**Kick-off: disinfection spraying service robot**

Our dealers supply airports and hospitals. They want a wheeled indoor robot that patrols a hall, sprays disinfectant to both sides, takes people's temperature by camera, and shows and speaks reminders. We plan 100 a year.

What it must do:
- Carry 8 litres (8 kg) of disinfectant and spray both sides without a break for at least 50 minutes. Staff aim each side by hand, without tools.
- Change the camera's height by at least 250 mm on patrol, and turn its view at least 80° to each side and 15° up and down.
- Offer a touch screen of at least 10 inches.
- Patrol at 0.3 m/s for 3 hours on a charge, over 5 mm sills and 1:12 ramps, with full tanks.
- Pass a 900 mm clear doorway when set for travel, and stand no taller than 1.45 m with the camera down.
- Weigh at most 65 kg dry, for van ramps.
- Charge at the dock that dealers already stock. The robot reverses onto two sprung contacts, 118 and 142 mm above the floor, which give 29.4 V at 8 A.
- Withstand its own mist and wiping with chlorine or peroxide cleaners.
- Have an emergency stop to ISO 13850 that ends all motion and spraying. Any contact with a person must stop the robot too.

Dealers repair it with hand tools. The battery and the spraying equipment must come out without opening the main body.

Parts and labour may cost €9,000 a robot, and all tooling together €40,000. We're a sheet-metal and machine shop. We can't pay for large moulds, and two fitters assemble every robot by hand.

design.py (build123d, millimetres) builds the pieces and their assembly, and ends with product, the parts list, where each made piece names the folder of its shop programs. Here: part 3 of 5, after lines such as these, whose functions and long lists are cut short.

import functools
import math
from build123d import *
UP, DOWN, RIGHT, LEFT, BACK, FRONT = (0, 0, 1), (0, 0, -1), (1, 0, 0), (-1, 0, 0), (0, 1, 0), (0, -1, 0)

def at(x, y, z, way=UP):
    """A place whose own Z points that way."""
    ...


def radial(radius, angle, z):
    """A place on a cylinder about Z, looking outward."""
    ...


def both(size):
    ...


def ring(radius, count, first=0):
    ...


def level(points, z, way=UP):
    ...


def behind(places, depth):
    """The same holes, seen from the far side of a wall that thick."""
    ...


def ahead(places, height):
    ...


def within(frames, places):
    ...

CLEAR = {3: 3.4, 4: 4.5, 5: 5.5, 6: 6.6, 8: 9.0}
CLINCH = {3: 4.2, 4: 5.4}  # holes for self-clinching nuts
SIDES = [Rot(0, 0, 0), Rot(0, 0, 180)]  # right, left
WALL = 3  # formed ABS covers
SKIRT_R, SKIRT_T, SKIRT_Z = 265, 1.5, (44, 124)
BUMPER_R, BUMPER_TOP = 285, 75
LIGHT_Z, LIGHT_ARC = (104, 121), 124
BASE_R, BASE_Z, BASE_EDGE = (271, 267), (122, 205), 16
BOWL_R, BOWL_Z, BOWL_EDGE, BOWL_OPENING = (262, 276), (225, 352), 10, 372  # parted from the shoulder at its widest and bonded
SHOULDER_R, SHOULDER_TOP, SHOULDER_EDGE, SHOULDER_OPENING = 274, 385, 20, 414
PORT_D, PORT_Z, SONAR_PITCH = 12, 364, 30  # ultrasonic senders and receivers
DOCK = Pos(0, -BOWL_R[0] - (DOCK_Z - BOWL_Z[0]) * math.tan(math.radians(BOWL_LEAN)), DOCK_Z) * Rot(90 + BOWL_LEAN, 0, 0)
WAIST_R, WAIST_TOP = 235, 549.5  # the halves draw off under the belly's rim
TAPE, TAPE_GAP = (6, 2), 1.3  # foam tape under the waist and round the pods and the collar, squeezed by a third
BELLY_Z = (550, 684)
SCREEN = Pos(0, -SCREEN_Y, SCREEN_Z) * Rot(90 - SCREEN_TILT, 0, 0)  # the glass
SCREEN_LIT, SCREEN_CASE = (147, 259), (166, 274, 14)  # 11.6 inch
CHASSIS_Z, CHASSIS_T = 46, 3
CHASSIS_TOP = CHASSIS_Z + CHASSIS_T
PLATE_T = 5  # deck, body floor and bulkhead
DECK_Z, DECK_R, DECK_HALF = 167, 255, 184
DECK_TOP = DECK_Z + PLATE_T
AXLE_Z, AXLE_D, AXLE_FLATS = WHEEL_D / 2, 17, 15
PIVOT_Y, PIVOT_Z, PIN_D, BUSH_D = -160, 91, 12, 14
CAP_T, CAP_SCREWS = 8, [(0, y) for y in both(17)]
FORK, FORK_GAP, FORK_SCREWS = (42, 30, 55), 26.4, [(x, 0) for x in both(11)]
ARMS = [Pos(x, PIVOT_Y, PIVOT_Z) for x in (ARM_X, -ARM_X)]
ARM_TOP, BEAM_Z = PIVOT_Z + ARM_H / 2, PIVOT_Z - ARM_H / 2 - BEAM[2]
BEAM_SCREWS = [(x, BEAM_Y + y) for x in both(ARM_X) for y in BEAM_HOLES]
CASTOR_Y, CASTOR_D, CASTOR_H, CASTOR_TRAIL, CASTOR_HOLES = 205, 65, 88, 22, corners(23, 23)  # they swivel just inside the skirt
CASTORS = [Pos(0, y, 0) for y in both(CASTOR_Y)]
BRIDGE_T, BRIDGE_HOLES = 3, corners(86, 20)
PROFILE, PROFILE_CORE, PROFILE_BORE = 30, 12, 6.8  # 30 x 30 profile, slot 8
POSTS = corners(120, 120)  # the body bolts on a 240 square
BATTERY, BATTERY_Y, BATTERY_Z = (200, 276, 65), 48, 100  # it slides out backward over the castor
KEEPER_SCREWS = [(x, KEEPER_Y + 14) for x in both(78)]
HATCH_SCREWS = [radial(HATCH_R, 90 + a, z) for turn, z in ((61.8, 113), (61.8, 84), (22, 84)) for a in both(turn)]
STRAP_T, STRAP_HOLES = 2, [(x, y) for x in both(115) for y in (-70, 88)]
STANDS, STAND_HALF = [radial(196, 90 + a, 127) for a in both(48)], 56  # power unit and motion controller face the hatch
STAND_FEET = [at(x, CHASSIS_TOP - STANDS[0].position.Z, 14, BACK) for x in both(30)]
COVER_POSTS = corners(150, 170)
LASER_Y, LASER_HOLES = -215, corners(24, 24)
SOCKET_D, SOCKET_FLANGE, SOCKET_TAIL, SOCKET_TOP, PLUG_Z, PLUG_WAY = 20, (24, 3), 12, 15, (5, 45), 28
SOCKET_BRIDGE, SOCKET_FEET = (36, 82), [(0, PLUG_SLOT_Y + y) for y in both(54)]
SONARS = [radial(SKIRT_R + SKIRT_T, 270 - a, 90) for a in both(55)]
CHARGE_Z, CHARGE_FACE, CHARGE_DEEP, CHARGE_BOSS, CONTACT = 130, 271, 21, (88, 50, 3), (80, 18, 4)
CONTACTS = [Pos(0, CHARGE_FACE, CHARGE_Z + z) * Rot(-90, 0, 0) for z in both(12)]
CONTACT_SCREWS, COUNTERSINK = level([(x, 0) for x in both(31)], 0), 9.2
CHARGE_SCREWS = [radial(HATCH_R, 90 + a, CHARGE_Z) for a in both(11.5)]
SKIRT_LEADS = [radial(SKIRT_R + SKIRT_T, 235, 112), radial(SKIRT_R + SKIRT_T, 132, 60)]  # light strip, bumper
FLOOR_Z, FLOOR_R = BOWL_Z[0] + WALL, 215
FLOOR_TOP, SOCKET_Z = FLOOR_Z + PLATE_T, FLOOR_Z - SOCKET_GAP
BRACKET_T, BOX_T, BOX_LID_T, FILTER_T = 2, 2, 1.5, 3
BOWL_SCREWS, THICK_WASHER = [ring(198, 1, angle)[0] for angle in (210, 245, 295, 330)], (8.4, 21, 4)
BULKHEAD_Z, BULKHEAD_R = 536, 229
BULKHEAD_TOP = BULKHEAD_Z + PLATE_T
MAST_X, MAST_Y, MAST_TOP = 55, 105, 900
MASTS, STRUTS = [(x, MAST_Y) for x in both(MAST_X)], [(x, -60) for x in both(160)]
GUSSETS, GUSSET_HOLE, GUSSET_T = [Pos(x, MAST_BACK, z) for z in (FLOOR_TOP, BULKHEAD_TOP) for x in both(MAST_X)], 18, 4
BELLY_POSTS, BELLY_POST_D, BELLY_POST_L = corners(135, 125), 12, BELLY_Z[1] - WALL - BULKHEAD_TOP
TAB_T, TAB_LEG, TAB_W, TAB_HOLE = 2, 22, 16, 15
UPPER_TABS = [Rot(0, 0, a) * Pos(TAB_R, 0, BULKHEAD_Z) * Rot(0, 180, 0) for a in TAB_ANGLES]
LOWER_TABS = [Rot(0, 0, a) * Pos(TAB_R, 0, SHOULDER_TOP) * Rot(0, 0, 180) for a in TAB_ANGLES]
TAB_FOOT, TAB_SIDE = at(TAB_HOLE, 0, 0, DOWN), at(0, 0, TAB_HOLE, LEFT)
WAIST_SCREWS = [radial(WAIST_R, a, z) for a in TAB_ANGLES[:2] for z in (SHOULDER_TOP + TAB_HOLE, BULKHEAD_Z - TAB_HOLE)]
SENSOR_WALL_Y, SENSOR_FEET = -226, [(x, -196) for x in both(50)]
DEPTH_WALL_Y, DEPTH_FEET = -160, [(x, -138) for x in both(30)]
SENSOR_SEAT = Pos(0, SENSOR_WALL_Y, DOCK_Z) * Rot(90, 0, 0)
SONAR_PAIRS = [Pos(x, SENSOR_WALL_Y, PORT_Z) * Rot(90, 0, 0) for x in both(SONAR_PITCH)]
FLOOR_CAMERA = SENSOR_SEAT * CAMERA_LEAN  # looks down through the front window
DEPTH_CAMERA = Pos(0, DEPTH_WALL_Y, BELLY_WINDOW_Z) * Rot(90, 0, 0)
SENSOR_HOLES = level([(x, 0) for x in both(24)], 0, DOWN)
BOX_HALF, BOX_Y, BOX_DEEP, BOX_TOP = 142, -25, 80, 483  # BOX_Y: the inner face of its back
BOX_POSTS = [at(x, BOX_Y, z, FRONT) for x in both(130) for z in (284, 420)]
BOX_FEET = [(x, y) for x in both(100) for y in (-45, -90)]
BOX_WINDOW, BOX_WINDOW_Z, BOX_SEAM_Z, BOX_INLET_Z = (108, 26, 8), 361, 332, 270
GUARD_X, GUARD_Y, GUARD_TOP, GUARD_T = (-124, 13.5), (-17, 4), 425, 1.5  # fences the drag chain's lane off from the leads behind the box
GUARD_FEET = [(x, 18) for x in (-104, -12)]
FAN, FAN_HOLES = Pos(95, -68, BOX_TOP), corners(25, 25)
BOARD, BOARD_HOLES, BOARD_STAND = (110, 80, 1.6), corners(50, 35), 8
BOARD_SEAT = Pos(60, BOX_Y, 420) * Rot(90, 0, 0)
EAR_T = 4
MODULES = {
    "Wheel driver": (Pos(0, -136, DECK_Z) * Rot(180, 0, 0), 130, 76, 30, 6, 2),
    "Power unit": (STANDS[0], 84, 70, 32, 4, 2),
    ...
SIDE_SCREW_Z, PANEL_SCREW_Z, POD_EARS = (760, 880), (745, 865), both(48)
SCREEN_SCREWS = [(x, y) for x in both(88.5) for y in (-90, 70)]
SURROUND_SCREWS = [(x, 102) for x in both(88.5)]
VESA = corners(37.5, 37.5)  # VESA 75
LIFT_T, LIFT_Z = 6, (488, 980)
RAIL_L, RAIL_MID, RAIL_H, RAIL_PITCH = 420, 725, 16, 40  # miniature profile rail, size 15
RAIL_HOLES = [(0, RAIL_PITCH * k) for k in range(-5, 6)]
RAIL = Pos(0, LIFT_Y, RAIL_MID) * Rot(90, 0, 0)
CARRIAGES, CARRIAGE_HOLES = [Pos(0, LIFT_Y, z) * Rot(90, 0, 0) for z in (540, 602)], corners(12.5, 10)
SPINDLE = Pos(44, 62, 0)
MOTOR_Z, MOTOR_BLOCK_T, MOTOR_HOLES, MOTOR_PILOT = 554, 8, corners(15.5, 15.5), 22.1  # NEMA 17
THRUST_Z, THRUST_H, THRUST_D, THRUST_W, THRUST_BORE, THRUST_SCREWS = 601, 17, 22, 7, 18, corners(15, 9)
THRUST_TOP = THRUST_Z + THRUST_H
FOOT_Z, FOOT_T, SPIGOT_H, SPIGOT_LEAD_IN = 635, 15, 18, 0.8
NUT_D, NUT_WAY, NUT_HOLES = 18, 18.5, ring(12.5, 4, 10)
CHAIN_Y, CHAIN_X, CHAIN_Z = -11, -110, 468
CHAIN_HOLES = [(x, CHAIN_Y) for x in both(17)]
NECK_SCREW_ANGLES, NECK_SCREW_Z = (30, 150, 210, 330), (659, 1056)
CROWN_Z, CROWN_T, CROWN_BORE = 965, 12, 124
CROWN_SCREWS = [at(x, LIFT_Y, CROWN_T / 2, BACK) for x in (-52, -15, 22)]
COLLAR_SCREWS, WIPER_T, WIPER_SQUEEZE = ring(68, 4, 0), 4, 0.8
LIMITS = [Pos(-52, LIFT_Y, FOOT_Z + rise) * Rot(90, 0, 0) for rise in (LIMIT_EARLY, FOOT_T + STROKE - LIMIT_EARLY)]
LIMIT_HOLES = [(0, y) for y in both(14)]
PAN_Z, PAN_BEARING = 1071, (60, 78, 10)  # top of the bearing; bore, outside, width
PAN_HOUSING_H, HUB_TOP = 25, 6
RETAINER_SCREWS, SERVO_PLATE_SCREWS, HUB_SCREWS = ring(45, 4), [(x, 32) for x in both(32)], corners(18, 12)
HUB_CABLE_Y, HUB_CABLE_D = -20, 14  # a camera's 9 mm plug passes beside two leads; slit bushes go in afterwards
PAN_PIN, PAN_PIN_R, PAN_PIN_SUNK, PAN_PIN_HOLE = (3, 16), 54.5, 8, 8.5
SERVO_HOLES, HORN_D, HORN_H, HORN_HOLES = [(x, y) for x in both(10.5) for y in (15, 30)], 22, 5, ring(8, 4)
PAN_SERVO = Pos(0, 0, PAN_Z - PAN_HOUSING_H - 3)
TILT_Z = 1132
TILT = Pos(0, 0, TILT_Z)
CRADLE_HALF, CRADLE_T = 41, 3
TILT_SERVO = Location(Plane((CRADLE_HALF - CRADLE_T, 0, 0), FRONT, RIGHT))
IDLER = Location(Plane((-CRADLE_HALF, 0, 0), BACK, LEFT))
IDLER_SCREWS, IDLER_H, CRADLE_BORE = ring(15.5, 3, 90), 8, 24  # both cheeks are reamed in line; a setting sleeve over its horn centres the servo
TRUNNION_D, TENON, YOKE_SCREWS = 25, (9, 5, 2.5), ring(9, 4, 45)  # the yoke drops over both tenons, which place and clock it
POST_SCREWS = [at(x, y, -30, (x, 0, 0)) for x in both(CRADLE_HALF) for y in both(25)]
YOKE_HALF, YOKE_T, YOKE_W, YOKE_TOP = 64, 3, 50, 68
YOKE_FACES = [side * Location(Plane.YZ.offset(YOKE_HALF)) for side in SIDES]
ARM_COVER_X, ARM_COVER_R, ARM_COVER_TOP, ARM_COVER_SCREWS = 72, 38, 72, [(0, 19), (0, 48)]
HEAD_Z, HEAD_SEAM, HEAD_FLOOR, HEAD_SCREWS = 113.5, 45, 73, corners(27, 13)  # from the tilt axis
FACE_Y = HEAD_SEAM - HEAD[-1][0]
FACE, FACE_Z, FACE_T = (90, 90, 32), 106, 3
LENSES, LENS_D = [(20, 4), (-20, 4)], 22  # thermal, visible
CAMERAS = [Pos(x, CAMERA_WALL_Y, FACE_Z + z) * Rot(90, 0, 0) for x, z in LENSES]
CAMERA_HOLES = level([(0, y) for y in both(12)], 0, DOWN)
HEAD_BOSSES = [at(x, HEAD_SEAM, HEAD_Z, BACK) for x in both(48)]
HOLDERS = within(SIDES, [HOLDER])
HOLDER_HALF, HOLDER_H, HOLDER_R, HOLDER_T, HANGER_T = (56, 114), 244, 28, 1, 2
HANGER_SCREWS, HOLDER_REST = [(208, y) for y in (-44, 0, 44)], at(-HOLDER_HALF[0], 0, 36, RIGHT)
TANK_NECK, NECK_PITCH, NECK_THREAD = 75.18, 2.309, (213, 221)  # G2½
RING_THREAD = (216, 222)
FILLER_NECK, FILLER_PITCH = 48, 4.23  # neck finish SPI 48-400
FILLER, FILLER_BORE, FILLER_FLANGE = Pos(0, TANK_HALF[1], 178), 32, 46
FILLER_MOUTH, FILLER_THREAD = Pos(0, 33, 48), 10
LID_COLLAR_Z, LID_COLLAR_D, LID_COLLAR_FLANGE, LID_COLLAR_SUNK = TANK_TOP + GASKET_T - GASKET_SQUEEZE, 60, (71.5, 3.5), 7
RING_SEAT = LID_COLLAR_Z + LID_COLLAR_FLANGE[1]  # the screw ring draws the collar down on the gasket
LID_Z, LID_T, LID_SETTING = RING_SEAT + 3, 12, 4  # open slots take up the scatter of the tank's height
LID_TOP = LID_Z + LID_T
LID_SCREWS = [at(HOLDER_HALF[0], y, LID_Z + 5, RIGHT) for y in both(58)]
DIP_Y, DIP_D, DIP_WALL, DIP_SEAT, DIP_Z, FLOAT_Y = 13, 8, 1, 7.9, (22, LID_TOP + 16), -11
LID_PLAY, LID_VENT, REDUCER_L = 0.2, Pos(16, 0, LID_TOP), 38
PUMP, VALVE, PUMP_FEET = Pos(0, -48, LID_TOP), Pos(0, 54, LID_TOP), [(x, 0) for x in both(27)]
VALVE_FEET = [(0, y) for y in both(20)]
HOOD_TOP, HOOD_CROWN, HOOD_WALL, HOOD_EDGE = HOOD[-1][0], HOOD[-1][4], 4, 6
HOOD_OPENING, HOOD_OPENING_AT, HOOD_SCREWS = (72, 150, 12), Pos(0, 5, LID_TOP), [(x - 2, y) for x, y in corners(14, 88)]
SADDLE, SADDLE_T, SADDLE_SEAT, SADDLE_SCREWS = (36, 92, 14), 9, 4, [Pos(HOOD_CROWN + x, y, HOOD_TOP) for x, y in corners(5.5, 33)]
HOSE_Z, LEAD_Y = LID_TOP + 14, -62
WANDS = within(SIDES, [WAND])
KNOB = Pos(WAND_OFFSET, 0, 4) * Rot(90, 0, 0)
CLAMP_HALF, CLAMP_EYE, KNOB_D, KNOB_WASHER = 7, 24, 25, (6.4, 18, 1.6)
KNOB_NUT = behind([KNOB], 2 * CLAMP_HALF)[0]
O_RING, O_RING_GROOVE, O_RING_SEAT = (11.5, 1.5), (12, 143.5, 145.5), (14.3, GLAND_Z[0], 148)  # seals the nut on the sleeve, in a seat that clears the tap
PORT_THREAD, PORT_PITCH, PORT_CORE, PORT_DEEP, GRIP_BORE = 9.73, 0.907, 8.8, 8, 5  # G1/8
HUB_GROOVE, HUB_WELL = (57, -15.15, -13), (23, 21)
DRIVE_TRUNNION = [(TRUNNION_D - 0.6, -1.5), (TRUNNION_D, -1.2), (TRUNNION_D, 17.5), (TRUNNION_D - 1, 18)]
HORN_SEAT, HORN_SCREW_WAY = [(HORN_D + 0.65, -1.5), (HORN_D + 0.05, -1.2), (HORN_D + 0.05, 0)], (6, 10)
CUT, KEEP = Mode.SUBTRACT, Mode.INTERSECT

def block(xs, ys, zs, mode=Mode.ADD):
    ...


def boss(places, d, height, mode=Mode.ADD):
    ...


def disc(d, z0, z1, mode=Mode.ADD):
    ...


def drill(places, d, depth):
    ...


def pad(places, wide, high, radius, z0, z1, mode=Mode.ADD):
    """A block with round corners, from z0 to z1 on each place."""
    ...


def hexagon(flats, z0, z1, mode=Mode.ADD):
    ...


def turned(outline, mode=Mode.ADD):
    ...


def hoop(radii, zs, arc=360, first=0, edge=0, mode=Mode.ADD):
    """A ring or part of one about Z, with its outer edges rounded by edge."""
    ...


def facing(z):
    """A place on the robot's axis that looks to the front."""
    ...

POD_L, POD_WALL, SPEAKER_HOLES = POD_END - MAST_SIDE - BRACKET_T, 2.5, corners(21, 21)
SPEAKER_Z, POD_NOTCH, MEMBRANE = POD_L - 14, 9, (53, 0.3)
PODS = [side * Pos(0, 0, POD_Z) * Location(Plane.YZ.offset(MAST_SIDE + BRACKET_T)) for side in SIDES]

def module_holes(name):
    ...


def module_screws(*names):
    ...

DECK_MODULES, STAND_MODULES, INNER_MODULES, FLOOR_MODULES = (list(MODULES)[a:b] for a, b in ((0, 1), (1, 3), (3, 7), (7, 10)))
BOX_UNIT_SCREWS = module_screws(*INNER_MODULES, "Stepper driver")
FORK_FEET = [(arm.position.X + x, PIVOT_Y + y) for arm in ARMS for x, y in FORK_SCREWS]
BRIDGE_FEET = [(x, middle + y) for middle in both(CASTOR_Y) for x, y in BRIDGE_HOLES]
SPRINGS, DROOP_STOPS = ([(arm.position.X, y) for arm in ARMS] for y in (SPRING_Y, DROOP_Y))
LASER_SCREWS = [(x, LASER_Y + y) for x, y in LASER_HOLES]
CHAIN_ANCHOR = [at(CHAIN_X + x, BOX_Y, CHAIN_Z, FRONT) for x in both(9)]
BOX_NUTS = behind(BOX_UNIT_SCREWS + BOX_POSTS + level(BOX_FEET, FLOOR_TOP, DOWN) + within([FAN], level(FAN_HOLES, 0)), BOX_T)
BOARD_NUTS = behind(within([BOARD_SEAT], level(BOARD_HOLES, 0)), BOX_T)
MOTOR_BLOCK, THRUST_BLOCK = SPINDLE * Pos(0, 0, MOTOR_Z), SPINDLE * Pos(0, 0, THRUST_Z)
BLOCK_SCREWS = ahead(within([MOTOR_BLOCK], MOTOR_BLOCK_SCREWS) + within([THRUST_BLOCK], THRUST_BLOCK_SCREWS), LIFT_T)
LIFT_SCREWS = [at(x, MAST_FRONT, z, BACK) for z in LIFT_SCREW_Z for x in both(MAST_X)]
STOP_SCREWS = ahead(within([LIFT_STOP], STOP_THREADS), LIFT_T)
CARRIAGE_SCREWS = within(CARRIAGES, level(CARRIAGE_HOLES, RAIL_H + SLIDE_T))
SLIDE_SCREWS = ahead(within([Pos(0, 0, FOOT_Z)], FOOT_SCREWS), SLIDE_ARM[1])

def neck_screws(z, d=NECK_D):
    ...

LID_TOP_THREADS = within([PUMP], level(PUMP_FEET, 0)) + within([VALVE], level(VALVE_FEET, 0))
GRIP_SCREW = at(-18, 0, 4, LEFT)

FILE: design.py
def make_castor_plate():
    with BuildPart() as plate:
        pad([Pos()], 60, 60, 6, CASTOR_H - 3, CASTOR_H)
        drill(level(CASTOR_HOLES, CASTOR_H), CLEAR[6], 3)
        turned([(20, 72), (20, 75), (12, 75), (12, CASTOR_H - 3)])  # king pin
    return plate.part


def make_castor_fork():
    with BuildPart() as fork:
        disc(36, 68, CASTOR_H - 3.05)
        with BuildSketch(Plane.YZ.offset(-5)):
            Polygon((-16, 69), (CASTOR_TRAIL - 10, 24), (CASTOR_TRAIL + 10, 24), (CASTOR_TRAIL + 10, 45), (16, 69), align=None)
        extrude(amount=10)
        boss([at(-25, CASTOR_TRAIL, CASTOR_D / 2, RIGHT)], 8.1, 50, CUT)
        turned([(20.1, 71.95), (20.1, 75.05), (12.1, 75.05), (12.1, CASTOR_H)], CUT)
    return fork.part


def make_castor_wheels():
    with BuildPart() as wheels:
        disc(8, -26, 26)
        for zs in ((-26, -5.1), (5.1, 26)):
            hoop((4, CASTOR_D / 2), zs, edge=4)
    return wheels.part


def make_bumper():
    with BuildPart() as bumper:
        hoop((SKIRT_R + SKIRT_T, BUMPER_R), (SKIRT_Z[0], BUMPER_TOP), first=90, edge=9)
        boss(ahead(SKIRT_LEADS[1:], -6), 7.8, 8)  # moulded outlet of the lead
    return bumper.part


def make_light_strip():
    with BuildPart() as strip:
        hoop((SKIRT_R + SKIRT_T, SKIRT_R + SKIRT_T + 4), LIGHT_Z, LIGHT_ARC, 270 - LIGHT_ARC / 2, 2)
        boss(ahead(SKIRT_LEADS[:1], -6), 7.8, 8)  # moulded outlet of the lead
    return strip.part


def make_sonar():
    with BuildPart() as sonar:
        turned([(18, -20), (20, -18), (20, -5), (21.4, -2), (20.4, -2), (20.4, 0), (24, 0), (23, 2), (15, 2), (15, 1.5)])  # its lip springs out behind the skirt
    return sonar.part


BATTERY_SOCKET = at(70, BATTERY[1] / 2, 48, BACK)


def make_battery():
    with BuildPart() as battery:
        block(both(BATTERY[0] / 2), both(BATTERY[1] / 2), (0, BATTERY[2]))
        fillet(battery.edges(), 4)
        drill([BATTERY_SOCKET], 14, 5)
        pad([Pos(-15, BATTERY[1] / 2, 42)], 110, 56, 10, 0, 10)  # handle
        block((-62, 32), (BATTERY[1] / 2, BATTERY[1] / 2 + 22), (0, BATTERY[2]), CUT)
    return battery.part


def make_laser_scanner():
    with BuildPart() as scanner:
        disc(50, 20, 51)
        fillet(scanner.edges().group_by(Axis.Z)[-1], 4)
        pad([Pos()], 60, 60, 6, 0, 22)
        boss(level(LASER_HOLES, 0), 3, 7, CUT)
        disc(10, 0, 4, CUT)
    return scanner.part


def module_sockets(name):
    _, long, wide, _, count, rows = MODULES[name]
    step = min((long - 20) / (count - 1), 24)
    return [(step * (k - (count - 1) / 2), y) for y in (both(wide / 2 - 12) if rows == 2 else [0]) for k in range(count)]


def make_module(name):
    """A cased electronic unit with mounting ears, cooling grooves and keyed sockets in its lid."""
    _, long, wide, high, *_ = MODULES[name]
    with BuildPart() as unit:
        pad([Pos()], long, wide, 3, 0, high)
        pad([Pos()], long + 22, wide - 10, 3, 0, EAR_T)
        boss(level(module_holes(name), 0), CLEAR[4], EAR_T, CUT)
        with BuildSketch(Plane.XY.offset(high)):
            with Locations(*module_sockets(name)):
                Trapezoid(12, 9, 80)
            if wide >= 70 and name != "Power unit":
                with GridLocations(1, 6, 1, 4):
                    Rectangle(long - 12, 3)
        extrude(amount=-4, mode=CUT)
        if name == "Power unit":
            pad(level([(12 * k, 0) for k in range(-2, 3)], high), 5, 19, 1, 0, 6)  # blade fuses
    return unit.part


def sensor(wide, high, deep, lenses, lens_d, holes, proud=4):
    with BuildPart() as unit:
        pad([Pos()], wide, high, 4, 0, deep - proud)
        boss(level([(x, 0) for x in lenses], deep - proud), lens_d, proud)
        drill(level([(x, 0) for x in lenses], deep), lens_d - 3, 1)
        drill(holes, 3, 7)
        disc(12, -6, 0)  # socket
        disc(9, -6, 4, CUT)
    return unit.part


def make_dock_sensor():
    return sensor(64, 44, 32, both(15), 16, SENSOR_HOLES)


def make_floor_camera():
    return sensor(60, 20, 23, both(18), 10, SENSOR_HOLES, 2)


def make_sonar_pair():
    return sensor(56, 20, 45, both(SONAR_PITCH / 2), 10, SENSOR_HOLES, 15)


CLIFF_L = 24


def make_cliff_sensor():
    with BuildPart() as cliff:
        turned([(11, -CLIFF_L), (12, 0.5 - CLIFF_L), (12, 0), (16, 0), (16, 2), (9, 2), (9, 1.5)])
    return cliff.part


def make_antenna():
    with BuildPart() as antenna:
        turned([(11, -12), (12, -11.5), (12, 0), (20, 0), (20, 8), (11, 16), (9, 98), (6, 100)])
    return antenna.part


def make_waist_seal():
    with BuildPart() as tape:
        hoop((WAIST_R - WALL, WAIST_R - WALL + TAPE[0]), (SHOULDER_TOP, SHOULDER_TOP + TAPE[1]), 179.8, 180.1)
    return tape.part


def make_depth_camera():
    return sensor(165, 32, 36, (-48, 0, 42), 16, SENSOR_HOLES)


def make_thermal_camera():
    return sensor(34, 34, 33, [0], 20, CAMERA_HOLES)


def make_visible_camera():
    return sensor(32, 32, 33, [0], 16, CAMERA_HOLES)


def make_lens_window():
    with BuildPart() as glass:
        disc(LENS_D + 8, -2, 0)
    return glass.part


SCREEN_SOCKET = at(-30, -76, -SCREEN_CASE[2], DOWN)


def make_screen():
    with BuildPart() as screen:
        pad([Pos()], *SCREEN_CASE[:2], 4, -SCREEN_CASE[2], 0)
        boss(level(VESA, -SCREEN_CASE[2]), 4, 8, CUT)
        drill([SCREEN_SOCKET], 12, 4)
    return screen.part


def make_microphone():
    with BuildPart() as capsule:
        disc(6, 0, 5)
    return capsule.part


def make_speaker():
    with BuildPart() as speaker:
        pad([Pos()], 52, 52, 7, -1, 0)
        turned([(40, -33), (40, -19), (30, -19), (47, -1)])
        turned([(14, -10), (44, 0)], CUT)
        drill(level(SPEAKER_HOLES, 0), CLEAR[3], 1)
    return speaker.part


def make_fan():
    with BuildPart() as fan:
        pad([Pos()], 60, 60, 4, 0, 15)
        hoop((13, 28), (0, 15), mode=CUT)
        with Locations(*[Rot(0, 0, 360 / 7 * k) * Pos(20.3, 0, 7.5) * Rot(35, 0, 0) for k in range(7)]):
            Box(17, 12, 1)
        boss(level(FAN_HOLES, 0), 4.3, 15, CUT)
    return fan.part


def make_switch_body():
    with BuildPart() as body:
        turned([(22, -15), (22, 0), (29.5, 0), (29.5, 9), (27, 11), (18.3, 11), (18.3, 4)])
    return body.part


def make_stop_head():
    with BuildPart() as head:
        disc(40, 20, 39)
        fillet(head.edges().group_by(Axis.Z)[-1], 9)
        disc(18.2, 9, 20)
    return head.part


def make_reset_cap():
    with BuildPart() as cap:
        disc(18.2, 7, 11)
    return cap.part


def make_key_lock():
    with BuildPart() as lock:
        disc(18.2, 4, 12)
        block(both(1), both(4), (12, 24))
        pad([Pos(0, 0, 32) * Location(Plane.YZ)], 24, 20, 7, -1, 1)
    return lock.part


SWITCH_TERMINAL = at(0, -19, -39, FRONT)


def make_switch_contacts():
    with BuildPart() as contacts:
        pad([Pos()], 29.5, 29.5, 2, -21, -15)
        block(both(10), both(19), (-47, -21))
        drill([SWITCH_TERMINAL], 6, 4)
    return contacts.part


def make_panel_nut(d):
    with BuildPart() as nut:
        hexagon(d + 4, 0, 4)
        disc(d, 0, 4, CUT)
    return nut.part


def make_connector(d, height):
    """A round panel socket, with its plug or cap on."""
    with BuildPart() as connector:
        turned([(d - 1, -12), (d, -11.5), (d, 0), (d + 4, 0), (d + 4, 3), (d + 1, 3), (d + 1, height - 2), (d - 2, height)])
    return connector.part


def make_body_socket():
    d, (flange, high) = SOCKET_D, SOCKET_FLANGE
    with BuildPart() as receptacle:
        turned([(d - 1, -SOCKET_TAIL), (d, 0.5 - SOCKET_TAIL), (d, 0), (flange, 0), (flange, high), (d, high), (d, SOCKET_TOP - 0.5), (d - 1, SOCKET_TOP)])
    return receptacle.part


def make_body_plug():
    (low, top), d = PLUG_Z, SOCKET_FLANGE[0]
    with BuildPart() as plug:  # screw ring, shell and cable gland
        turned([(d - 1, low), (d, low + 0.5), (d, low + 20), (d - 3, low + 20), (d - 3, top - 2), (d - 6, top)])
        disc(SOCKET_D, low, SOCKET_TOP, CUT)
    return plug.part


PLUG_TAIL = at(0, -32, 34, FRONT)


def make_pump_plug():
    with BuildPart() as plug:  # IEC 61076-2-101, with the angled plug on
        add(make_connector(12, 42))
        disc(15, 8, 22)
        boss(ahead([PLUG_TAIL], -32), 11, 32)
    return plug.part


def make_gusset():
    with BuildPart() as gusset:
        with BuildSketch(Plane.YZ.offset(-14)):
            Polygon((0, 0), (28, 0), (28, GUSSET_T), (GUSSET_T, 28), (0, 28), align=None)
        extrude(amount=28)
        block(both(11), (GUSSET_T, 30), (GUSSET_T, 30), CUT)
        boss([at(0, GUSSET_HOLE, 0), at(0, 0, GUSSET_HOLE, BACK)], CLEAR[5], GUSSET_T, CUT)
    return gusset.part


def make_slot_nut():
    with BuildPart() as nut:  # the profile's face is z = 0, its groove runs along Y
        with BuildSketch(Plane.XZ.offset(-8)):
            Polygon((-4.4, -8.2), (4.4, -8.2), (7.7, -4.9), (7.7, -2.2), (3.9, -2.2), (3.9, -1), (-3.9, -1), (-3.9, -2.2), (-7.7, -2.2), (-7.7, -4.9), align=None)
        extrude(amount=16)
        disc(5, -9, 0, CUT)
        boss([Pos(0, 5.3, -9)], 3, 1)  # its sprung ball bears on the floor of the groove
    return nut.part


def rail_bar(length, play, mode=Mode.ADD):
    half = [(7.5 + play, 0), (7.5 + play, 4.5), (6.3 + play, 5.8), (6.3 + play, 6.8), (7.5 + play, 8), (7.5 + play, 10 + play)]
    with BuildSketch(Plane.XZ.offset(-length / 2)) as section:
        Polygon(*half, *[(-x, z) for x, z in reversed(half)], align=None)
    extrude(section.sketch, length, mode=mode)


def make_rail():
    with BuildPart() as rail:
        rail_bar(RAIL_L, 0)
        with Locations(*level(RAIL_HOLES, 10)):
            CounterBoreHole(1.75, 3, 4.5)
    return rail.part


def make_carriage():
    with BuildPart() as carriage:
        block(both(16), both(13.5), (4, RAIL_H))
        block(both(15.5), both(21), (4, RAIL_H - 0.6))
        rail_bar(44, 0.05, CUT)
        drill(level(CARRIAGE_HOLES, RAIL_H), 3, 5)
    return carriage.part


MOTOR_SOCKET = at(0, -21.15, -42, FRONT)


def make_lift_motor():
    with BuildPart() as motor:
        block(both(21.15), both(21.15), (-48, 0))
        chamfer(motor.edges().filter_by(Axis.Z), 4.5)
        disc(22, 0, 2)
        disc(5.1, -8, 2, CUT)
        drill(level(MOTOR_HOLES, 0), 3, 5)
        drill([MOTOR_SOCKET], 7, 4)
    return motor.part


def make_motor_shaft():
    with BuildPart() as shaft:
        disc(5, -7.95, 24)
        block((2, 3), both(3), (9, 24), CUT)
    return shaft.part


def make_coupling():
    with BuildPart() as coupling:
        disc(19, 12, 37)
        disc(5, 12, 25, CUT)
        disc(8, 25, 37, CUT)
        for zs in ((12, 20), (29, 37)):  # slit hubs, each with its clamp screw
            block((0, 10), both(0.5), zs, CUT)
            boss([at(6.5, -6, sum(zs) / 2, BACK)], 3, 12)
    return coupling.part


def make_lead_screw():
    with BuildPart() as screw:
        low, top = MOTOR_Z + 25, CROWN_Z + 8
        turned([(7, low), (8, low + 0.5), (8, THRUST_TOP), (12, THRUST_TOP), (12, CROWN_Z - 2), (10, CROWN_Z - 1), (10, CROWN_Z), (8, CROWN_Z), (8, top - 0.5), (7, top)])
    return screw.part


def make_lead_nut():
    with BuildPart() as nut:
        turned([(32, -5), (32, 0), (NUT_D, 0), (NUT_D, 18), (NUT_D - 2, 19)])
        disc(12, -5, 19, CUT)
        drill(level(NUT_HOLES, 0), 3, 5)
    return nut.part


def make_bearing_nut():
    with BuildPart() as nut:
        hexagon(13, -10, -4)
        disc(12, -4, 0)
        disc(8, -10, 0, CUT)
    return nut.part


def make_ring(bore, outside, width):
    with BuildPart() as race:
        hoop((bore / 2, outside / 2), (0, width))
    return race.part


def make_limit_switch():
    with BuildPart() as switch:
        pad([Pos()], 12, 36, 2, 0, 2)
        block(both(6), both(9), (2, 5))
        boss(level(LIMIT_HOLES, 0), CLEAR[3], 2, CUT)
    return switch.part


def make_chain_end_moving():
    with BuildPart() as end:
        pad([Pos()], 42, 22, 3, -4, 0)
        pad([Pos()], 24, 22, 3, -20, -4)
        drill(level([(x, 0) for x, _ in CHAIN_HOLES], 0), CLEAR[3], 4)
    return end.part


def make_chain_end_fixed():
    with BuildPart() as end:
        pad([Pos(CHAIN_X, CHAIN_Y, CHAIN_Z)], 28, 2 * (CHAIN_Y - BOX_Y - BOX_T), 2, -10, 10)
        drill(ahead(CHAIN_ANCHOR, -BOX_T), 3, 8)
    return end.part


def make_buffer(d, height, stud, length):
    with BuildPart() as buffer:
        disc(d, 0, height)
        disc(stud, -length, 0)
    return buffer.part


def make_bush():
    with BuildPart() as bush:
        turned([(BUSH_D - 0.8, -11), (BUSH_D, -10.2), (BUSH_D, 0), (20, 0), (20, 1)])
        disc(PIN_D + 0.04, -11, 1, CUT)
    return bush.part


def make_cable_bush():
    with BuildPart() as bush:
        turned([(HUB_CABLE_D - 0.8, -4.5), (HUB_CABLE_D + 0.6, -3), (HUB_CABLE_D, -3), (HUB_CABLE_D + 0.6, -1.5), (HUB_CABLE_D, -1.5), (HUB_CABLE_D, 0),
                (HUB_CABLE_D + 2.5, 0), (HUB_CABLE_D + 2.5, 1.5)])
        disc(HUB_CABLE_D - 4, -5, 2, CUT)
        block((0, HUB_CABLE_D), both(0.1), (-5, 2), CUT)  # slit, to go over the leads
    return bush.part


def make_pan_stop_pin():
    d, length = PAN_PIN
    with BuildPart() as pin:
        turned([(d - 0.3, 0), (d, 0.5), (d, length - 0.5), (d - 0.3, length)])
    return pin.part


def make_clip(groove_d, outside, thick, mouth):
    with BuildPart() as clip:
        hoop((groove_d / 2, outside / 2), (0, thick))
        block((0, outside), both(mouth / 2), (0, thick), CUT)
    return clip.part


def make_circlip():
    radius = HUB_GROOVE[0] / 2
    with BuildPart() as clip:
        add(make_clip(HUB_GROOVE[0], 68, 2, 6))
        lugs = [Pos(radius + 3.1, y, 0) for y in both(6.8)]
        boss(lugs, 7.4, 2)
        boss(lugs, 2.5, 2, CUT)
    return clip.part


SERVO_SOCKETS = [at(x, 22, -34, DOWN) for x in both(6)]


def make_servo_case():
    with BuildPart() as case:
        pad([Pos(0, 12, 0)], 28.5, 46.5, 3, -34, 0)
        disc(8.1, -8, 0, CUT)
        drill(level(SERVO_HOLES, 0), 3, 6)
        drill(SERVO_SOCKETS, 8, 4)
    return case.part


def make_servo_horn():
    with BuildPart() as horn:
        turned([(8, -7.95), (8, 0.3), (HORN_D, 0.3), (HORN_D, HORN_H)])
        boss(level(HORN_HOLES, 0), 3, HORN_H, CUT)
    return horn.part


PUMP_INLET, PUMP_OUTLET, PUMP_TERMINAL = at(0, 26, 60, BACK), at(-12, 26, 72, BACK), at(-22, LEAD_Y - PUMP.position.Y, HOSE_Z - LID_TOP, LEFT)
VALVE_INLET, VALVE_OUTLET = at(0, 0, 48), at(22, 0, HOSE_Z - LID_TOP, RIGHT)


def make_pump():
    with BuildPart() as pump:
        pad([Pos()], 66, 30, 4, 0, EAR_T)
        disc(34, EAR_T, 52)
        pad([Pos()], 38, 38, 5, 52, 80)
        block((-22, -8), (-19, -7), (EAR_T, 30))  # terminal box
        boss(ahead([PUMP_INLET, PUMP_OUTLET], -8), 8, 8)
        drill([PUMP_INLET, PUMP_OUTLET], 4, 8)
        boss(level(PUMP_FEET, 0), CLEAR[4], EAR_T, CUT)
    return pump.part


def make_valve():
    with BuildPart() as valve:
        pad([Pos()], 24, 50, 4, 0, EAR_T)
        pad([Pos()], 26, 26, 3, EAR_T, 40)
        boss(ahead([VALVE_INLET, VALVE_OUTLET], -10), 10, 10)
        drill([VALVE_INLET, VALVE_OUTLET], 4, 8)
        boss(level(VALVE_FEET, 0), CLEAR[4], EAR_T, CUT)
    return valve.part


def make_float_switch():
    with BuildPart() as switch:
        turned([(7, 10), (7, 14), (19, 14), (19, 32), (7, 32), (7, LID_Z - 4), (8, LID_Z - 4), (8, LID_TOP)])
        hexagon(12, LID_Z - 4, LID_Z)
    return switch.part


def make_suction_filter():
    with BuildPart() as strainer:
        turned([(14, -14), (16, -12), (16, 2), (12, 4), (12, 10)])
        disc(DIP_SEAT, 0, 10, CUT)
        disc(6, -12, 0, CUT)
        boss([at(-8, 0, -7, RIGHT)], 4, 16, CUT)
    return strainer.part


def make_tube_reducer():
    with BuildPart() as reducer:
        turned([(15, 0), (17, 1), (17, 18), (14, 20), (14, REDUCER_L)])
        disc(DIP_SEAT, 0, DIP_Z[1] - LID_TOP, CUT)
        disc(4, 0, REDUCER_L, CUT)
    return reducer.part


def make_tank_vent():
    with BuildPart() as vent:
        disc(6, -12, 0)
        hexagon(10, 0, 6)
        disc(3, -12, 4, CUT)  # ends at the membrane
    return vent.part


def ribs(d, count, z0, z1):
    boss(level(ring(d / 2, count, 5), z0), 2, z1 - z0)


def make_screw_ring():
    (low, relief), outside = RING_THREAD, 83
    with BuildPart() as nut:
        disc(outside, low, RING_SEAT + 2.5)
        ribs(outside, 24, low, RING_SEAT)
        disc(TANK_NECK, low, relief, CUT)
        disc(TANK_NECK + 0.5, relief, RING_SEAT, CUT)
        disc(LID_COLLAR_D + 1, RING_SEAT, LID_Z, CUT)
    return nut.part


def make_filler_neck():
    _, out, high = FILLER_MOUTH.position
    bend, outside = 25, FILLER_BORE + 6
    with BuildPart() as neck:
        boss([at(0, 0, 0, BACK)], FILLER_FLANGE, 3)
        for d, flare, mode in ((outside, FILLER_NECK, Mode.ADD), (FILLER_BORE, FILLER_NECK - 6, CUT)):
            boss([at(0, 0, 0, BACK)], d, out - bend, mode)
            with BuildSketch(Plane.XZ.offset(bend - out)):
                Circle(d / 2)
            revolve(axis=Axis((0, out - bend, bend), RIGHT), revolution_arc=90, mode=mode)
            with Locations((0, out, bend)):
                Cone(d / 2, flare / 2, 9, align=(Align.CENTER, Align.CENTER, Align.MIN), mode=mode)
            boss([Pos(0, out, bend + 9)], flare, high - bend - 9, mode)
    return neck.part


def make_filler_cap():
    with BuildPart() as cap:
        turned([(FILLER_NECK + 5, -FILLER_THREAD), (FILLER_NECK + 5, 3), (FILLER_NECK + 3, 4)])
        ribs(FILLER_NECK + 5, 18, -FILLER_THREAD, 2)
        disc(FILLER_NECK, -FILLER_THREAD, 0, CUT)
    return cap.part


def make_o_ring():
    with BuildPart() as seal:
        Torus(sum(O_RING) / 2, O_RING[1] / 2)
    return seal.part


ELBOW_MOUTH = at(0, -21, -14, FRONT)


def make_elbow():
    with BuildPart() as elbow:
        disc(PORT_THREAD, 0, 6)
        hexagon(13, -5, 0)
        disc(12.8, -20.4, -5)
        boss(ahead([ELBOW_MOUTH], -21), 12, 21)
        disc(4.2, -16.5, 6, CUT)
        drill([ELBOW_MOUTH], 4, 21)
    return elbow.part


def make_spray_tip():
    with BuildPart() as tip:
        turned([(5, -5), (5, 0), (9, 0), (9, 3), (6, 5)])
        disc(2.5, -5, 4, CUT)
        disc(0.3, 4, 5, CUT)
    return tip.part


def make_holder_rest():
    with BuildPart() as rest:
        turned([(10.1, -3), (12, 0)])
    return rest.part


def make_edge_strip():
    wide, high, radius = BOX_WINDOW
    with BuildPart() as strip:
        pad([Pos()], *BOX_WINDOW, -BOX_T, 0)
        pad([Pos(), Pos(0, 0, -BOX_T - 1)], wide + 6, high + 6, radius + 3, 0, 1)
        pad([Pos()], wide - 2, high - 2, radius - 1, -BOX_T - 1, 1, CUT)
    return strip.part


def make_star_knob():
    with BuildPart() as knob:
        turned([(6, -30), (6, 0), (12, 0), (12, 10), (KNOB_D, 10), (KNOB_D, 15), (18, 17), (8, 18)])
        boss(level(ring(14, 7), 9), 7.5, 14, CUT)
    return knob.part


def make_thumb_screw():
    with BuildPart() as screw:
        turned([(4, -12), (4, 0), (16, 0), (16, 3), (15, 3.5)])
    return screw.part


# Head diameter, head height and key, by thread
HEADS = {"ISO4762": {3: (5.5, 3, 2.5), 4: (7, 4, 3), 5: (8.5, 5, 4), 6: (10, 6, 5), 8: (13, 8, 6)},
         "ISO7380": {3: (5.7, 1.65, 2), 4: (7.6, 2.2, 2.5), 5: (9.5, 2.75, 3), 6: (10.5, 3.3, 4), 8: (14, 4.4, 5)},
         "ISO10642": {4: (8.96, 0, 2.5)}}


def make_screw(standard, d, length):
    head, high, key = HEADS[standard][d]
    crown = {"ISO4762": [(d, 0), (head, 0), (head, 0.9 * high), (0.9 * head, high)],
             "ISO7380": [(d, 0), (head, 0), (head, 0.15 * high), (0.85 * head, 0.55 * high), (0.45 * head, high)],
             "ISO10642": [(d, (d - head) / 2), (head, 0)]}[standard]
    with BuildPart() as screw:
        turned([(0.8 * d, -length), (d, 0.1 * d - length), *crown])
        hexagon(key, high - 0.4 * d, high, CUT)
    return screw.part


def make_tapping_screw():
    with BuildPart() as screw:
        turned([(0.6, -9.5), (2.9, -7.2), (2.9, 0), (5.5, 0), (5.5, 1.4), (3.6, 2.4)])
        block(both(1.4), both(0.35), (1.1, 3), CUT)
        block(both(0.35), both(1.4), (1.1, 3), CUT)
    return screw.part


def make_lock_nut(d, flats, body, height):
    with BuildPart() as nut:
        hexagon(flats, 0, body)
        turned([(0.94 * flats, body), (0.8 * flats, height)])
        disc(d, 0, height, CUT)
    return nut.part


def make_insert(d, length):
    with BuildPart() as insert:
        hoop((d / 2, d / 2 + 0.5), (-length, 0))
    return insert.part


def make_flanged_insert(length):
    with BuildPart() as insert:
        turned([(5, -length), (5, 0), (9, 0), (9, 1)])
        disc(4, -length, 1, CUT)
    return insert.part


def make_clinch_nut(d, outside, height):
    with BuildPart() as nut:
        turned([(CLINCH[d], -0.9), (CLINCH[d], 0), (outside, 0), (outside, height)])
        disc(d, -1, height, CUT)
    return nut.part


def make_set_screw():
    with BuildPart() as screw:
        turned([(3.1, -6), (4, -5.5), (4, 0)])
        hexagon(2, -2, 0, CUT)
    return screw.part


def make_standoff(d, flats, length, stud):
    with BuildPart() as standoff:
        hexagon(flats, 0, length)
        disc(d, -stud, 0)
        disc(d, length - stud, length, CUT)
    return standoff.part


# ---- Fasteners, by what they hold: the piece and its places. Screws in the frame and in all that moves get medium thread locker.
HANDS, WRAPS = ("right", "left"), ("Holder wrap-1", "Holder wrap left-1")
PAN, FOOT, CROWN = Pos(0, 0, PAN_Z), Pos(0, 0, FOOT_Z), Pos(0, 0, CROWN_Z)
CAPS = [Pos(arm.position.X, 0, AXLE_Z - AXLE_FLATS / 2 - CAP_T) for arm in ARMS]
PINS = [arm * Rot(0, turn, 0) * Pos(0, 0, FORK[0] / 2) for arm, turn in zip(ARMS, (90, -90))]
FACE_SEAT = TILT * Pos(0, FACE_Y + FACE_T, 0) * facing(FACE_Z)
SCREEN_BACK = SCREEN * Pos(0, 0, -SCREEN_CASE[2])
GUSSET_SLOTS = [gusset * radial(0, 90, GUSSET_HOLE) for gusset in GUSSETS]
SIDE_SLOTS = [Pos(x, y, 0) * radial(PROFILE / 2, 180 * (x < 0), z) for z in SIDE_SCREW_Z for x, y in MASTS]
PANEL_SLOTS = [Pos(x, y, 0) * radial(PROFILE / 2, 90, z) for z in PANEL_SCREW_Z for x, y in MASTS]
POD_SCREWS = within(PODS, level([(x, 0) for x in POD_EARS], 0))
SUNK = (HEADS["ISO10642"][4][0] - COUNTERSINK) / 2
CONTACT_STUDS = within(CONTACTS, CONTACT_SCREWS)
HORN_FACE = TILT * TILT_SERVO * Pos(0, 0, HORN_H)
FIXINGS = {
    "castors": ("Screw M6x16", within(CASTORS, level(CASTOR_HOLES, CASTOR_H + BRIDGE_T))),
    "castor nuts": ("Lock nut M6", within(CASTORS, level(CASTOR_HOLES, CASTOR_H - 3, DOWN))),
    "bridges": ("Screw M6x16", level(BRIDGE_FEET, CHASSIS_Z, DOWN)),
    "bridge nuts": ("Lock nut M6", level(BRIDGE_FEET, CHASSIS_TOP + BRIDGE_T)),
    "battery": ("Screw M5x8", level(STRAP_HOLES, DECK_Z - STRAP_T, DOWN)),
    "keeper nuts": ("Clinch nut M4", level(KEEPER_SCREWS, BATTERY_Z - STRAP_T, DOWN)),
    "keeper": ("Thumb screw", level(KEEPER_SCREWS, BATTERY_Z + STRAP_T)),
    "hatch nuts": ("Clinch nut M4", behind(HATCH_SCREWS, 2 * SKIRT_T + 0.03)),
    "hatch": ("Screw M4x8", HATCH_SCREWS),
    "stand nuts": ("Clinch nut M4", behind(module_screws(*STAND_MODULES), BRACKET_T)),
    "stands": ("Screw M4x6", ahead(within(STANDS, STAND_FEET), BRACKET_T)),
    "stand units": ("Screw M4x8", ahead(module_screws(*STAND_MODULES), EAR_T)),
    "beam": ("Screw M6x25", level(BEAM_SCREWS, BEAM_Z, DOWN)),
    "droop stops": ("Lock nut M6", level(DROOP_STOPS, CHASSIS_Z, DOWN)),
    "forks": ("Screw M8x16", level(FORK_FEET, CHASSIS_Z, DOWN)),
    "posts": ("Screw M8x20", level(POSTS, CHASSIS_Z, DOWN)),
    "axles": ("Screw M6x20", within(CAPS, level(CAP_SCREWS, 0, DOWN))),
    "spring posts": ("Screw M6x16", level(SPRINGS, DECK_TOP)),
    "laser": ("Screw M3x10", level(LASER_SCREWS, DECK_Z, DOWN)),
    "deck units": ("Screw M4x8", ahead(module_screws(*DECK_MODULES), EAR_T)),
    "socket bridge": ("Screw M4x6", level(SOCKET_FEET, DECK_TOP + BRACKET_T)),
    "base cover": ("Screw M4x10", level(COVER_POSTS, BASE_Z[1])),
    "charger inserts": ("Insert M4x6", ahead(CHARGE_SCREWS, -SKIRT_T - 0.1)),
    "charger": ("Screw M4x8", CHARGE_SCREWS),
    "contacts": ("Contact screw M4x30", ahead(CONTACT_STUDS, SUNK)),
    "contact washers": ("Spring washer", behind(CONTACT_STUDS, CHARGE_DEEP)),
    "contact nuts": ("Lock nut M4", behind(CONTACT_STUDS, CHARGE_DEEP + 1)),
    "pillars": ("Screw M8x20", level(POSTS, FLOOR_TOP + THICK_WASHER[2])),
    "uprights": ("Screw M8x20", level(MASTS + STRUTS, FLOOR_Z, DOWN)),
    "struts": ("Screw M8x20", level(STRUTS, BULKHEAD_TOP)),
    "gusset nuts": ("Slot nut", GUSSET_SLOTS),
    "gusset backs": ("Screw M5x12", ahead(GUSSET_SLOTS, GUSSET_T)),
    "gusset feet": ("Screw M5x10", within(GUSSETS, [Pos(0, GUSSET_HOLE, GUSSET_T)])),
    "box nuts": ("Clinch nut M4", BOX_NUTS),
    "board nuts": ("Clinch nut M3", BOARD_NUTS),
    "box": ("Screw M4x10", level(BOX_FEET, FLOOR_Z, DOWN)),
    "box units": ("Screw M4x8", ahead(BOX_UNIT_SCREWS, EAR_T)),
    "converters": ("Screw M4x10", ahead(module_screws(*FLOOR_MODULES), EAR_T)),
    "box lid": ("Screw M4x6", ahead(BOX_POSTS, BOX_DEEP + BOX_LID_T)),
    "fan": ("Screw M4x20", within([FAN], level(FAN_HOLES, 15))),
    "board": ("Screw M3x6", within([BOARD_SEAT], level(BOARD_HOLES, BOARD_STAND + BOARD[2]))),
    "chain guard": ("Screw M4x8", level(GUARD_FEET, FLOOR_TOP + GUARD_T)),
    "chain anchor": ("Screw M3x8", CHAIN_ANCHOR),
    "floor camera": ("Screw M3x8", ahead(within([FLOOR_CAMERA], SENSOR_HOLES), BRACKET_T)),
    "lower sensors": ("Screw M3x8", ahead(within(within(SIDES, [SENSOR_SEAT, *SONAR_PAIRS]), SENSOR_HOLES), BRACKET_T)),
    "lower stand": ("Screw M4x6", within(SIDES, level(SENSOR_FEET, FLOOR_TOP + BRACKET_T))),
    "depth camera": ("Screw M3x8", ahead(within([DEPTH_CAMERA], SENSOR_HOLES), BRACKET_T)),
    "depth stand": ("Screw M4x8", level(DEPTH_FEET, BULKHEAD_TOP + BRACKET_T)),
    "lower body inserts": ("Cover insert", within(SIDES, level(BOWL_SCREWS, BOWL_Z[0], DOWN))),
    "lower body": ("Screw M4x8", within(SIDES, level(BOWL_SCREWS, FLOOR_TOP))),

    "tab nuts": ("Clinch nut M4", within(LOWER_TABS + UPPER_TABS, behind([TAB_FOOT, TAB_SIDE], TAB_T))),
    "lower tabs": ("Screw M4x8", ahead(within(LOWER_TABS, [TAB_FOOT]), WALL)),
    "upper tabs": ("Screw M4x10", ahead(within(UPPER_TABS, [TAB_FOOT]), PLATE_T)),
    "waist": ("Screw M4x8", within(SIDES, WAIST_SCREWS)),
    "belly posts": ("Screw M5x16", level(BELLY_POSTS, BULKHEAD_Z, DOWN)),
    "belly": ("Screw M5x12", level(BELLY_POSTS, BELLY_Z[1])),
    "hangers": ("Screw M5x8", within(SIDES, level(HANGER_SCREWS, BULKHEAD_TOP + HANGER_T))),
    "lift": ("Cap screw M5x30", ahead(LIFT_SCREWS, (PROFILE + PROFILE_CORE) / 2)),
    "side nuts": ("Slot nut", SIDE_SLOTS),
    "sides": ("Screw M5x10", ahead(SIDE_SLOTS, BRACKET_T)),
    "panel nuts": ("Slot nut", PANEL_SLOTS),
    "panel": ("Screw M5x12", ahead(PANEL_SLOTS, 4)),
    "pod nuts": ("Clinch nut M4", behind(POD_SCREWS, BRACKET_T)),
    "pods": ("Screw M4x8", ahead(POD_SCREWS, POD_WALL)),
    "speakers": ("Tapping screw", within(PODS, level(SPEAKER_HOLES, SPEAKER_Z - 1, DOWN))),
    "surround inserts": ("Insert M4x6", within([SCREEN_BACK], level(SCREEN_SCREWS + SURROUND_SCREWS, 0, DOWN))),
    "screen": ("Screw M4x8", within([SCREEN_BACK], level(VESA + SURROUND_SCREWS, -BRACKET_T, DOWN))),
    "torso front": ("Screw M4x10", within([SCREEN_BACK], level(SCREEN_SCREWS, -2 * BRACKET_T, DOWN))),
    "rail": ("Cap screw M3x10", within([RAIL], level(RAIL_HOLES, 5.5))),
    "carriages": ("Cap screw M3x16", CARRIAGE_SCREWS),
    "foot": ("Screw M5x25", SLIDE_SCREWS),
    "blocks": ("Countersunk screw M4x12", ahead(BLOCK_SCREWS, SUNK)),
    "motor": ("Cap screw M3x12", within([MOTOR_BLOCK], level(MOTOR_HOLES, MOTOR_BLOCK_T))),
    "thrust cover": ("Screw M3x8", within([THRUST_BLOCK], level(THRUST_SCREWS, THRUST_H + BRACKET_T))),
    "lead nut": ("Cap screw M3x20", within([SPINDLE * FOOT], level(NUT_HOLES, FOOT_T))),
    "chain end": ("Screw M3x10", level(CHAIN_HOLES, FOOT_Z - 4, DOWN)),
    "limits": ("Screw M3x6", within(LIMITS, level(LIMIT_HOLES, 2))),
    "stop block": ("Screw M4x12", STOP_SCREWS),
    "neck foot": ("Screw M4x10", neck_screws(NECK_SCREW_Z[0])),
    "neck top": ("Screw M4x10", neck_screws(NECK_SCREW_Z[1])),
    "crown": ("Screw M5x16", ahead(within([CROWN], CROWN_SCREWS), LIFT_T)),
    "collar inserts": ("Insert M3x4", level(COLLAR_SCREWS, CROWN_Z + CROWN_T, DOWN)),
    "collar": ("Screw M3x16", level(COLLAR_SCREWS, CROWN_Z, DOWN)),
    "retainer": ("Screw M3x8", level(RETAINER_SCREWS, PAN_Z + BRACKET_T)),
    "pan servo": ("Screw M3x8", within([PAN_SERVO], level(SERVO_HOLES, CRADLE_T))),
    "servo plate": ("Screw M4x10", within([PAN_SERVO], level(SERVO_PLATE_SCREWS, 0, DOWN))),
    "pan horn": ("Cap screw M3x12", level(HORN_HOLES, PAN_Z + HUB_TOP - HUB_WELL[1])),
    "cradle": ("Screw M4x10", level(HUB_SCREWS, PAN_Z + HUB_TOP + CRADLE_T)),
    "tilt servo": ("Screw M3x8", within([TILT * TILT_SERVO], level(SERVO_HOLES, CRADLE_T))),
    "idler": ("Cap screw M3x12", within([TILT * IDLER], level(IDLER_SCREWS, IDLER_H))),
    "post cover": ("Screw M3x6", ahead(within([TILT], POST_SCREWS), 3)),
    "tilt horn": ("Cap screw M3x12", within([HORN_FACE], level(HORN_HOLES, DRIVE_TRUNNION[-1][1] - HORN_SCREW_WAY[1]))),
    "yoke": ("Cap screw M3x10", within(within([TILT], YOKE_FACES), level(YOKE_SCREWS, 0))),
    "arm covers": ("Screw M3x8", within([TILT], within(YOKE_FACES, level(ARM_COVER_SCREWS, 5)))),
    "head nuts": ("Clinch nut M4", level(HEAD_SCREWS, TILT_Z + HEAD_FLOOR + BRACKET_T)),
    "head": ("Screw M4x12", level(HEAD_SCREWS, TILT_Z + YOKE_TOP - YOKE_T, DOWN)),
    "cameras": ("Screw M3x8", ahead(within([TILT], within(CAMERAS, CAMERA_HOLES)), BRACKET_T)),
    "head inserts": ("Insert M3x4", within([TILT], HEAD_BOSSES)),
    "head back": ("Screw M3x8", ahead(within([TILT], HEAD_BOSSES), 4)),
    "pumps": ("Screw M4x12", within(HOLDERS, ahead(LID_TOP_THREADS, EAR_T))),
    "hood inserts": ("Flanged insert", within(HOLDERS, behind(level(HOOD_SCREWS, LID_TOP, DOWN) + SADDLE_SCREWS, HOOD_WALL))),
    "wand posts": ("Screw M4x10", within(HOLDERS, ahead(SADDLE_SCREWS, SADDLE_SEAT))),
    "hoods": ("Screw M4x20", within(HOLDERS, level(HOOD_SCREWS, LID_Z, DOWN))),
    "lids": ("Thumb screw", within(HOLDERS, LID_SCREWS)),
    "knob nuts": ("Lock nut M6", within(WANDS, [KNOB_NUT])),
    "knob washers": ("Knob washer", within(WANDS, ahead([KNOB], CLAMP_HALF))),
    "grip inserts": ("Insert M4x4", within(WANDS, ahead([GRIP_SCREW], 1))),
    "grips": ("Set screw", within(WANDS, ahead([GRIP_SCREW], 1))),
}


def places_of(piece):
    return [place for name, places in FIXINGS.values() if name == piece for place in places]


def fixing(key, part=0, parts=1):
    """Names and places of the fasteners that hold key, or of one of so many equal parts of them."""
    piece, places = FIXINGS[key]
    before = sum(len(FIXINGS[k][1]) for k in list(FIXINGS)[:list(FIXINGS).index(key)] if FIXINGS[k][0] == piece)
    share = len(places) // parts
    return [(f"{piece}-{before + k + 1}", places[k]) for k in range(part * share, (part + 1) * share)]


def fixed(*keys, part=0, parts=1):
    return [name for key in keys for name, _ in fixing(key, part, parts)]


def copies(piece, last, first=1):
    return [f"{piece}-{k}" for k in range(first, last + 1)]


def spot(place, x=0, y=0, z=0):
    return [round(v, 3) for v in (place * Pos(x, y, z)).position]


def way_of(place, sign=1):
    return [round(sign * v, 5) + 0 for v in Plane(place).z_dir]


def put(names, way=UP, travel=60):
    return [{"put": [names] if isinstance(names, str) else names, "from": way, "travel": travel}]


def start(*names):
    return [{"put": list(names)}]


def fasten(*keys, part=0, parts=1, travel=None):
    """Steps that put fasteners in along their axes."""
    steps = []
    for key in keys:
        ways, length = {}, FIXINGS[key][0].partition("x")[2]
        for name, place in fixing(key, part, parts):
            ways.setdefault(tuple(way_of(place)), []).append(name)
        steps += [step for way, names in ways.items() for step in put(names, way, travel or int(length or 11) + 2)]
    return steps


def slide_in(key, part, parts):
    return put(fixed(key, part=part, parts=parts), UP, MAST_TOP + 10 - round(fixing(key, part, parts)[0][1].position.Z))


def group(name, steps, way=UP, travel=60):
    return [{"group": name, "steps": steps}] + put("@" + name, way, travel)


def lay(*names):
    """Soft strips, laid round by hand."""
    return [{"put": [name], "in_place": "wound"} for name in names]  # stuck or pushed on in one turn


# ---- Order of assembly
def castor_steps(k):
    n = k + 1
    return group(f"castor {n}", start(f"Castor bridge-{n}") + put([f"Castor plate-{n}", f"Castor fork-{n}", f"Castor wheels-{n}"], DOWN)
                 + fasten("castors", part=k, parts=2)
                 + [{"put": fixed("castor nuts", part=k, parts=2)[row::2], "path": [[0, 0, -11], [0, y, 0]]} for row, y in enumerate(both(60))])


def wheel_steps(k):
    n, out = k + 1, way_of(PINS[k])
    return group(f"wheel {n}", start(f"Swing arm-{n}") + put(f"Bush-{2 * n - 1}", LEFT, 15) + put(f"Bush-{2 * n}", RIGHT, 15)
                 + put(f"Wheel cushion-{n}", UP, 15) + put(f"Pivot fork-{n}", DOWN, 40) + put(f"Pivot pin-{n}", out, 50) + put(f"E-clip-{n}", FRONT, 15)
                 + put([f"Hub stator-{n}", f"Hub rotor-{n}", f"Tyre-{n}"], out, 30) + put(f"Axle cap-{n}", DOWN, 20) + fasten("axles", part=k, parts=2), UP, 30)


def base_steps():
    cradle = start("Cross beam-1") + wheel_steps(0) + wheel_steps(1) + fasten("beam")
    stands = [step for k in range(2) for step in group(f"stand {k + 1}", start(f"Unit stand-{k + 1}") + fasten("stand nuts", part=k, parts=2), UP, 130)]
    sockets = start("Socket bridge-1") + put(copies("Body socket", 2)) + put(copies("Panel nut M20", 2), DOWN) + put("Socket gasket-1")
    deck = (start("Deck-1") + put(copies("Pillar", 4)) + put(copies("Post", 4), DOWN) + group("sockets", sockets) + fasten("socket bridge")
            + put(copies("Spring post", 2) + ["Cable bush-1"], DOWN) + fasten("spring posts") + put("Laser scanner-1") + fasten("laser")
            + put([f"{name}-1" for name in DECK_MODULES], DOWN) + fasten("deck units") + put(copies("Cover standoff", 4))
            + group("battery clamp", start("Battery clamp-1") + fasten("keeper nuts"), DOWN) + fasten("battery"))
    return (start("Chassis plate-1") + put("Skirt-1") + fasten("hatch nuts") + put(copies("Cliff sensor", 6), DOWN, 30) + put(copies("Panel nut M12", 9, 4), UP, 30)
            + lay("Bumper-1", "Light strip-1")
            + castor_steps(0) + castor_steps(1) + fasten("bridges", "bridge nuts") + put(copies("Wheel buffer", 2), UP, 90) + fasten("droop stops")
            + group("cradle", cradle, UP, 130) + fasten("forks") + [step for k, place in enumerate(SONARS) for step in put(f"Sonar-{k + 1}", way_of(place), 25)]
            + stands + fasten("stands")
            + [step for name, stand in zip(STAND_MODULES, STANDS) for step in put(f"{name}-1", way_of(stand), 20)] + fasten("stand units")
            + put(copies("Wheel spring", 2), UP, 80) + group("deck", deck, UP, 130) + fasten("posts")
            + put("Base cover-1", UP, 120) + fasten("base cover") + put(copies("Pillar seal", 4) + ["Slot kerb-1"]))


def battery_steps():
    charger = start("Charging block-1") + fasten("charger inserts") + put(copies("Charging contact", 2), BACK, 10) + fasten("contacts", "contact washers", "contact nuts")
    hatch = start("Battery hatch-1") + group("charger", charger, FRONT, 30) + fasten("charger")
    return (put("Battery-1", BACK, 380) + group("keeper", start("Battery keeper-1") + put("Battery pad-1", FRONT), BACK, 100) + fasten("keeper")
            + group("hatch", hatch, BACK) + fasten("hatch"))


def tab_steps(tabs, way):
    return [step for k in tabs for step in group(f"tab {k + 1}", start(f"Angle tab-{k + 1}") + fasten("tab nuts", part=k, parts=8, travel=25), way)]


def sensor_steps(k):
    n, way, half = k + 1, (FRONT, BACK)[k], {"part": k, "parts": 2}
    camera = start("Camera bracket-1") + put("Floor camera-1", way_of(FLOOR_CAMERA)) + fasten("floor camera")
    stand = (start(f"Lower sensor stand-{n}") + put(copies("Sonar pair", 2 * n, 2 * n - 1), way)
             + (put("Dock sensor-1", way) if k else group("floor camera", camera, way)) + fasten("lower sensors", **half))
    return group(f"lower sensors {n}", stand) + fasten("lower stand", **half)


def lower_cover_steps(k):
    """Each half is bonded on the bench, and slides on and off as one."""
    n, half = k + 1, {"part": k, "parts": 2}
    shoulder = start(f"Shoulder-{n}") + tab_steps((2 * k, 2 * k + 1), UP) + fasten("lower tabs", **half)
    cover = (start(f"Lower body-{n}") + fasten("lower body inserts", **half) + put(f"Dock window-{n}", way_of(SIDES[k] * DOCK), 20) + put(f"Lap strip-{n}")
             + group(f"shoulder {n}", shoulder) + put(f"Waist seal-{n}"))
    return group(f"lower cover {n}", cover, (FRONT, BACK)[k], 300) + fasten("lower body", **half)


def body_steps():
    box = (start("Control box-1") + fasten("box nuts", "board nuts") + lay(*copies("Edge strip", 2))
           + put(copies("Board standoff", 4) + copies("Lid standoff", 4), FRONT, 90) + put("Spray board-1", FRONT, 90) + fasten("board")
           + put([f"{name}-1" for name in INNER_MODULES], FRONT, 90) + put(["Stepper driver-1", "Chain end fixed-1"], BACK)
           + fasten("box units", "chain anchor") + put("Fan-1") + fasten("fan") + put(["Control box lid-1", "Board cover-1"], FRONT) + fasten("box lid") + put("Dust filter-1", FRONT))
    frame = (start("Body floor-1") + group("control box", box) + fasten("box") + put("Chain guard-1", BACK) + fasten("chain guard")
             + put([f"{name}-1" for name in FLOOR_MODULES]) + fasten("converters")
             + put(copies("Floor filter", 2)) + put(copies("Mast", 2) + copies("Strut", 2)) + fasten("uprights")
             + slide_in("gusset nuts", 0, 2) + put(copies("Gusset", 2), BACK) + fasten("gusset feet", "gusset backs", parts=2) + sensor_steps(0) + sensor_steps(1))
    depth = start("Depth camera stand-1") + put("Depth camera-1", FRONT) + fasten("depth camera")
    bulkhead = (start("Bulkhead-1") + tab_steps(range(4, 8), DOWN) + fasten("upper tabs") + put(copies("Belly post", 4)) + fasten("belly posts")
                + group("depth camera", depth) + fasten("depth stand") + put("Antenna-1") + put("Panel nut M12-3", DOWN)
                + put("Hanger seal-1", RIGHT) + put("Hanger seal-2", LEFT))
    return (group("body frame", frame) + put(copies("Thick washer", 4), UP, 280) + fasten("pillars") + put(copies("Body plug", 2), UP, 20) + lower_cover_steps(0) + lower_cover_steps(1)
            + group("bulkhead", bulkhead, UP, 400) + fasten("struts") + slide_in("gusset nuts", 1, 2) + put(copies("Gusset", 4, 3), BACK)
            + fasten("gusset feet", "gusset backs", part=1, parts=2)
            + [step for key in ("side nuts", "panel nuts") for row in range(2) for step in slide_in(key, row, 2)])
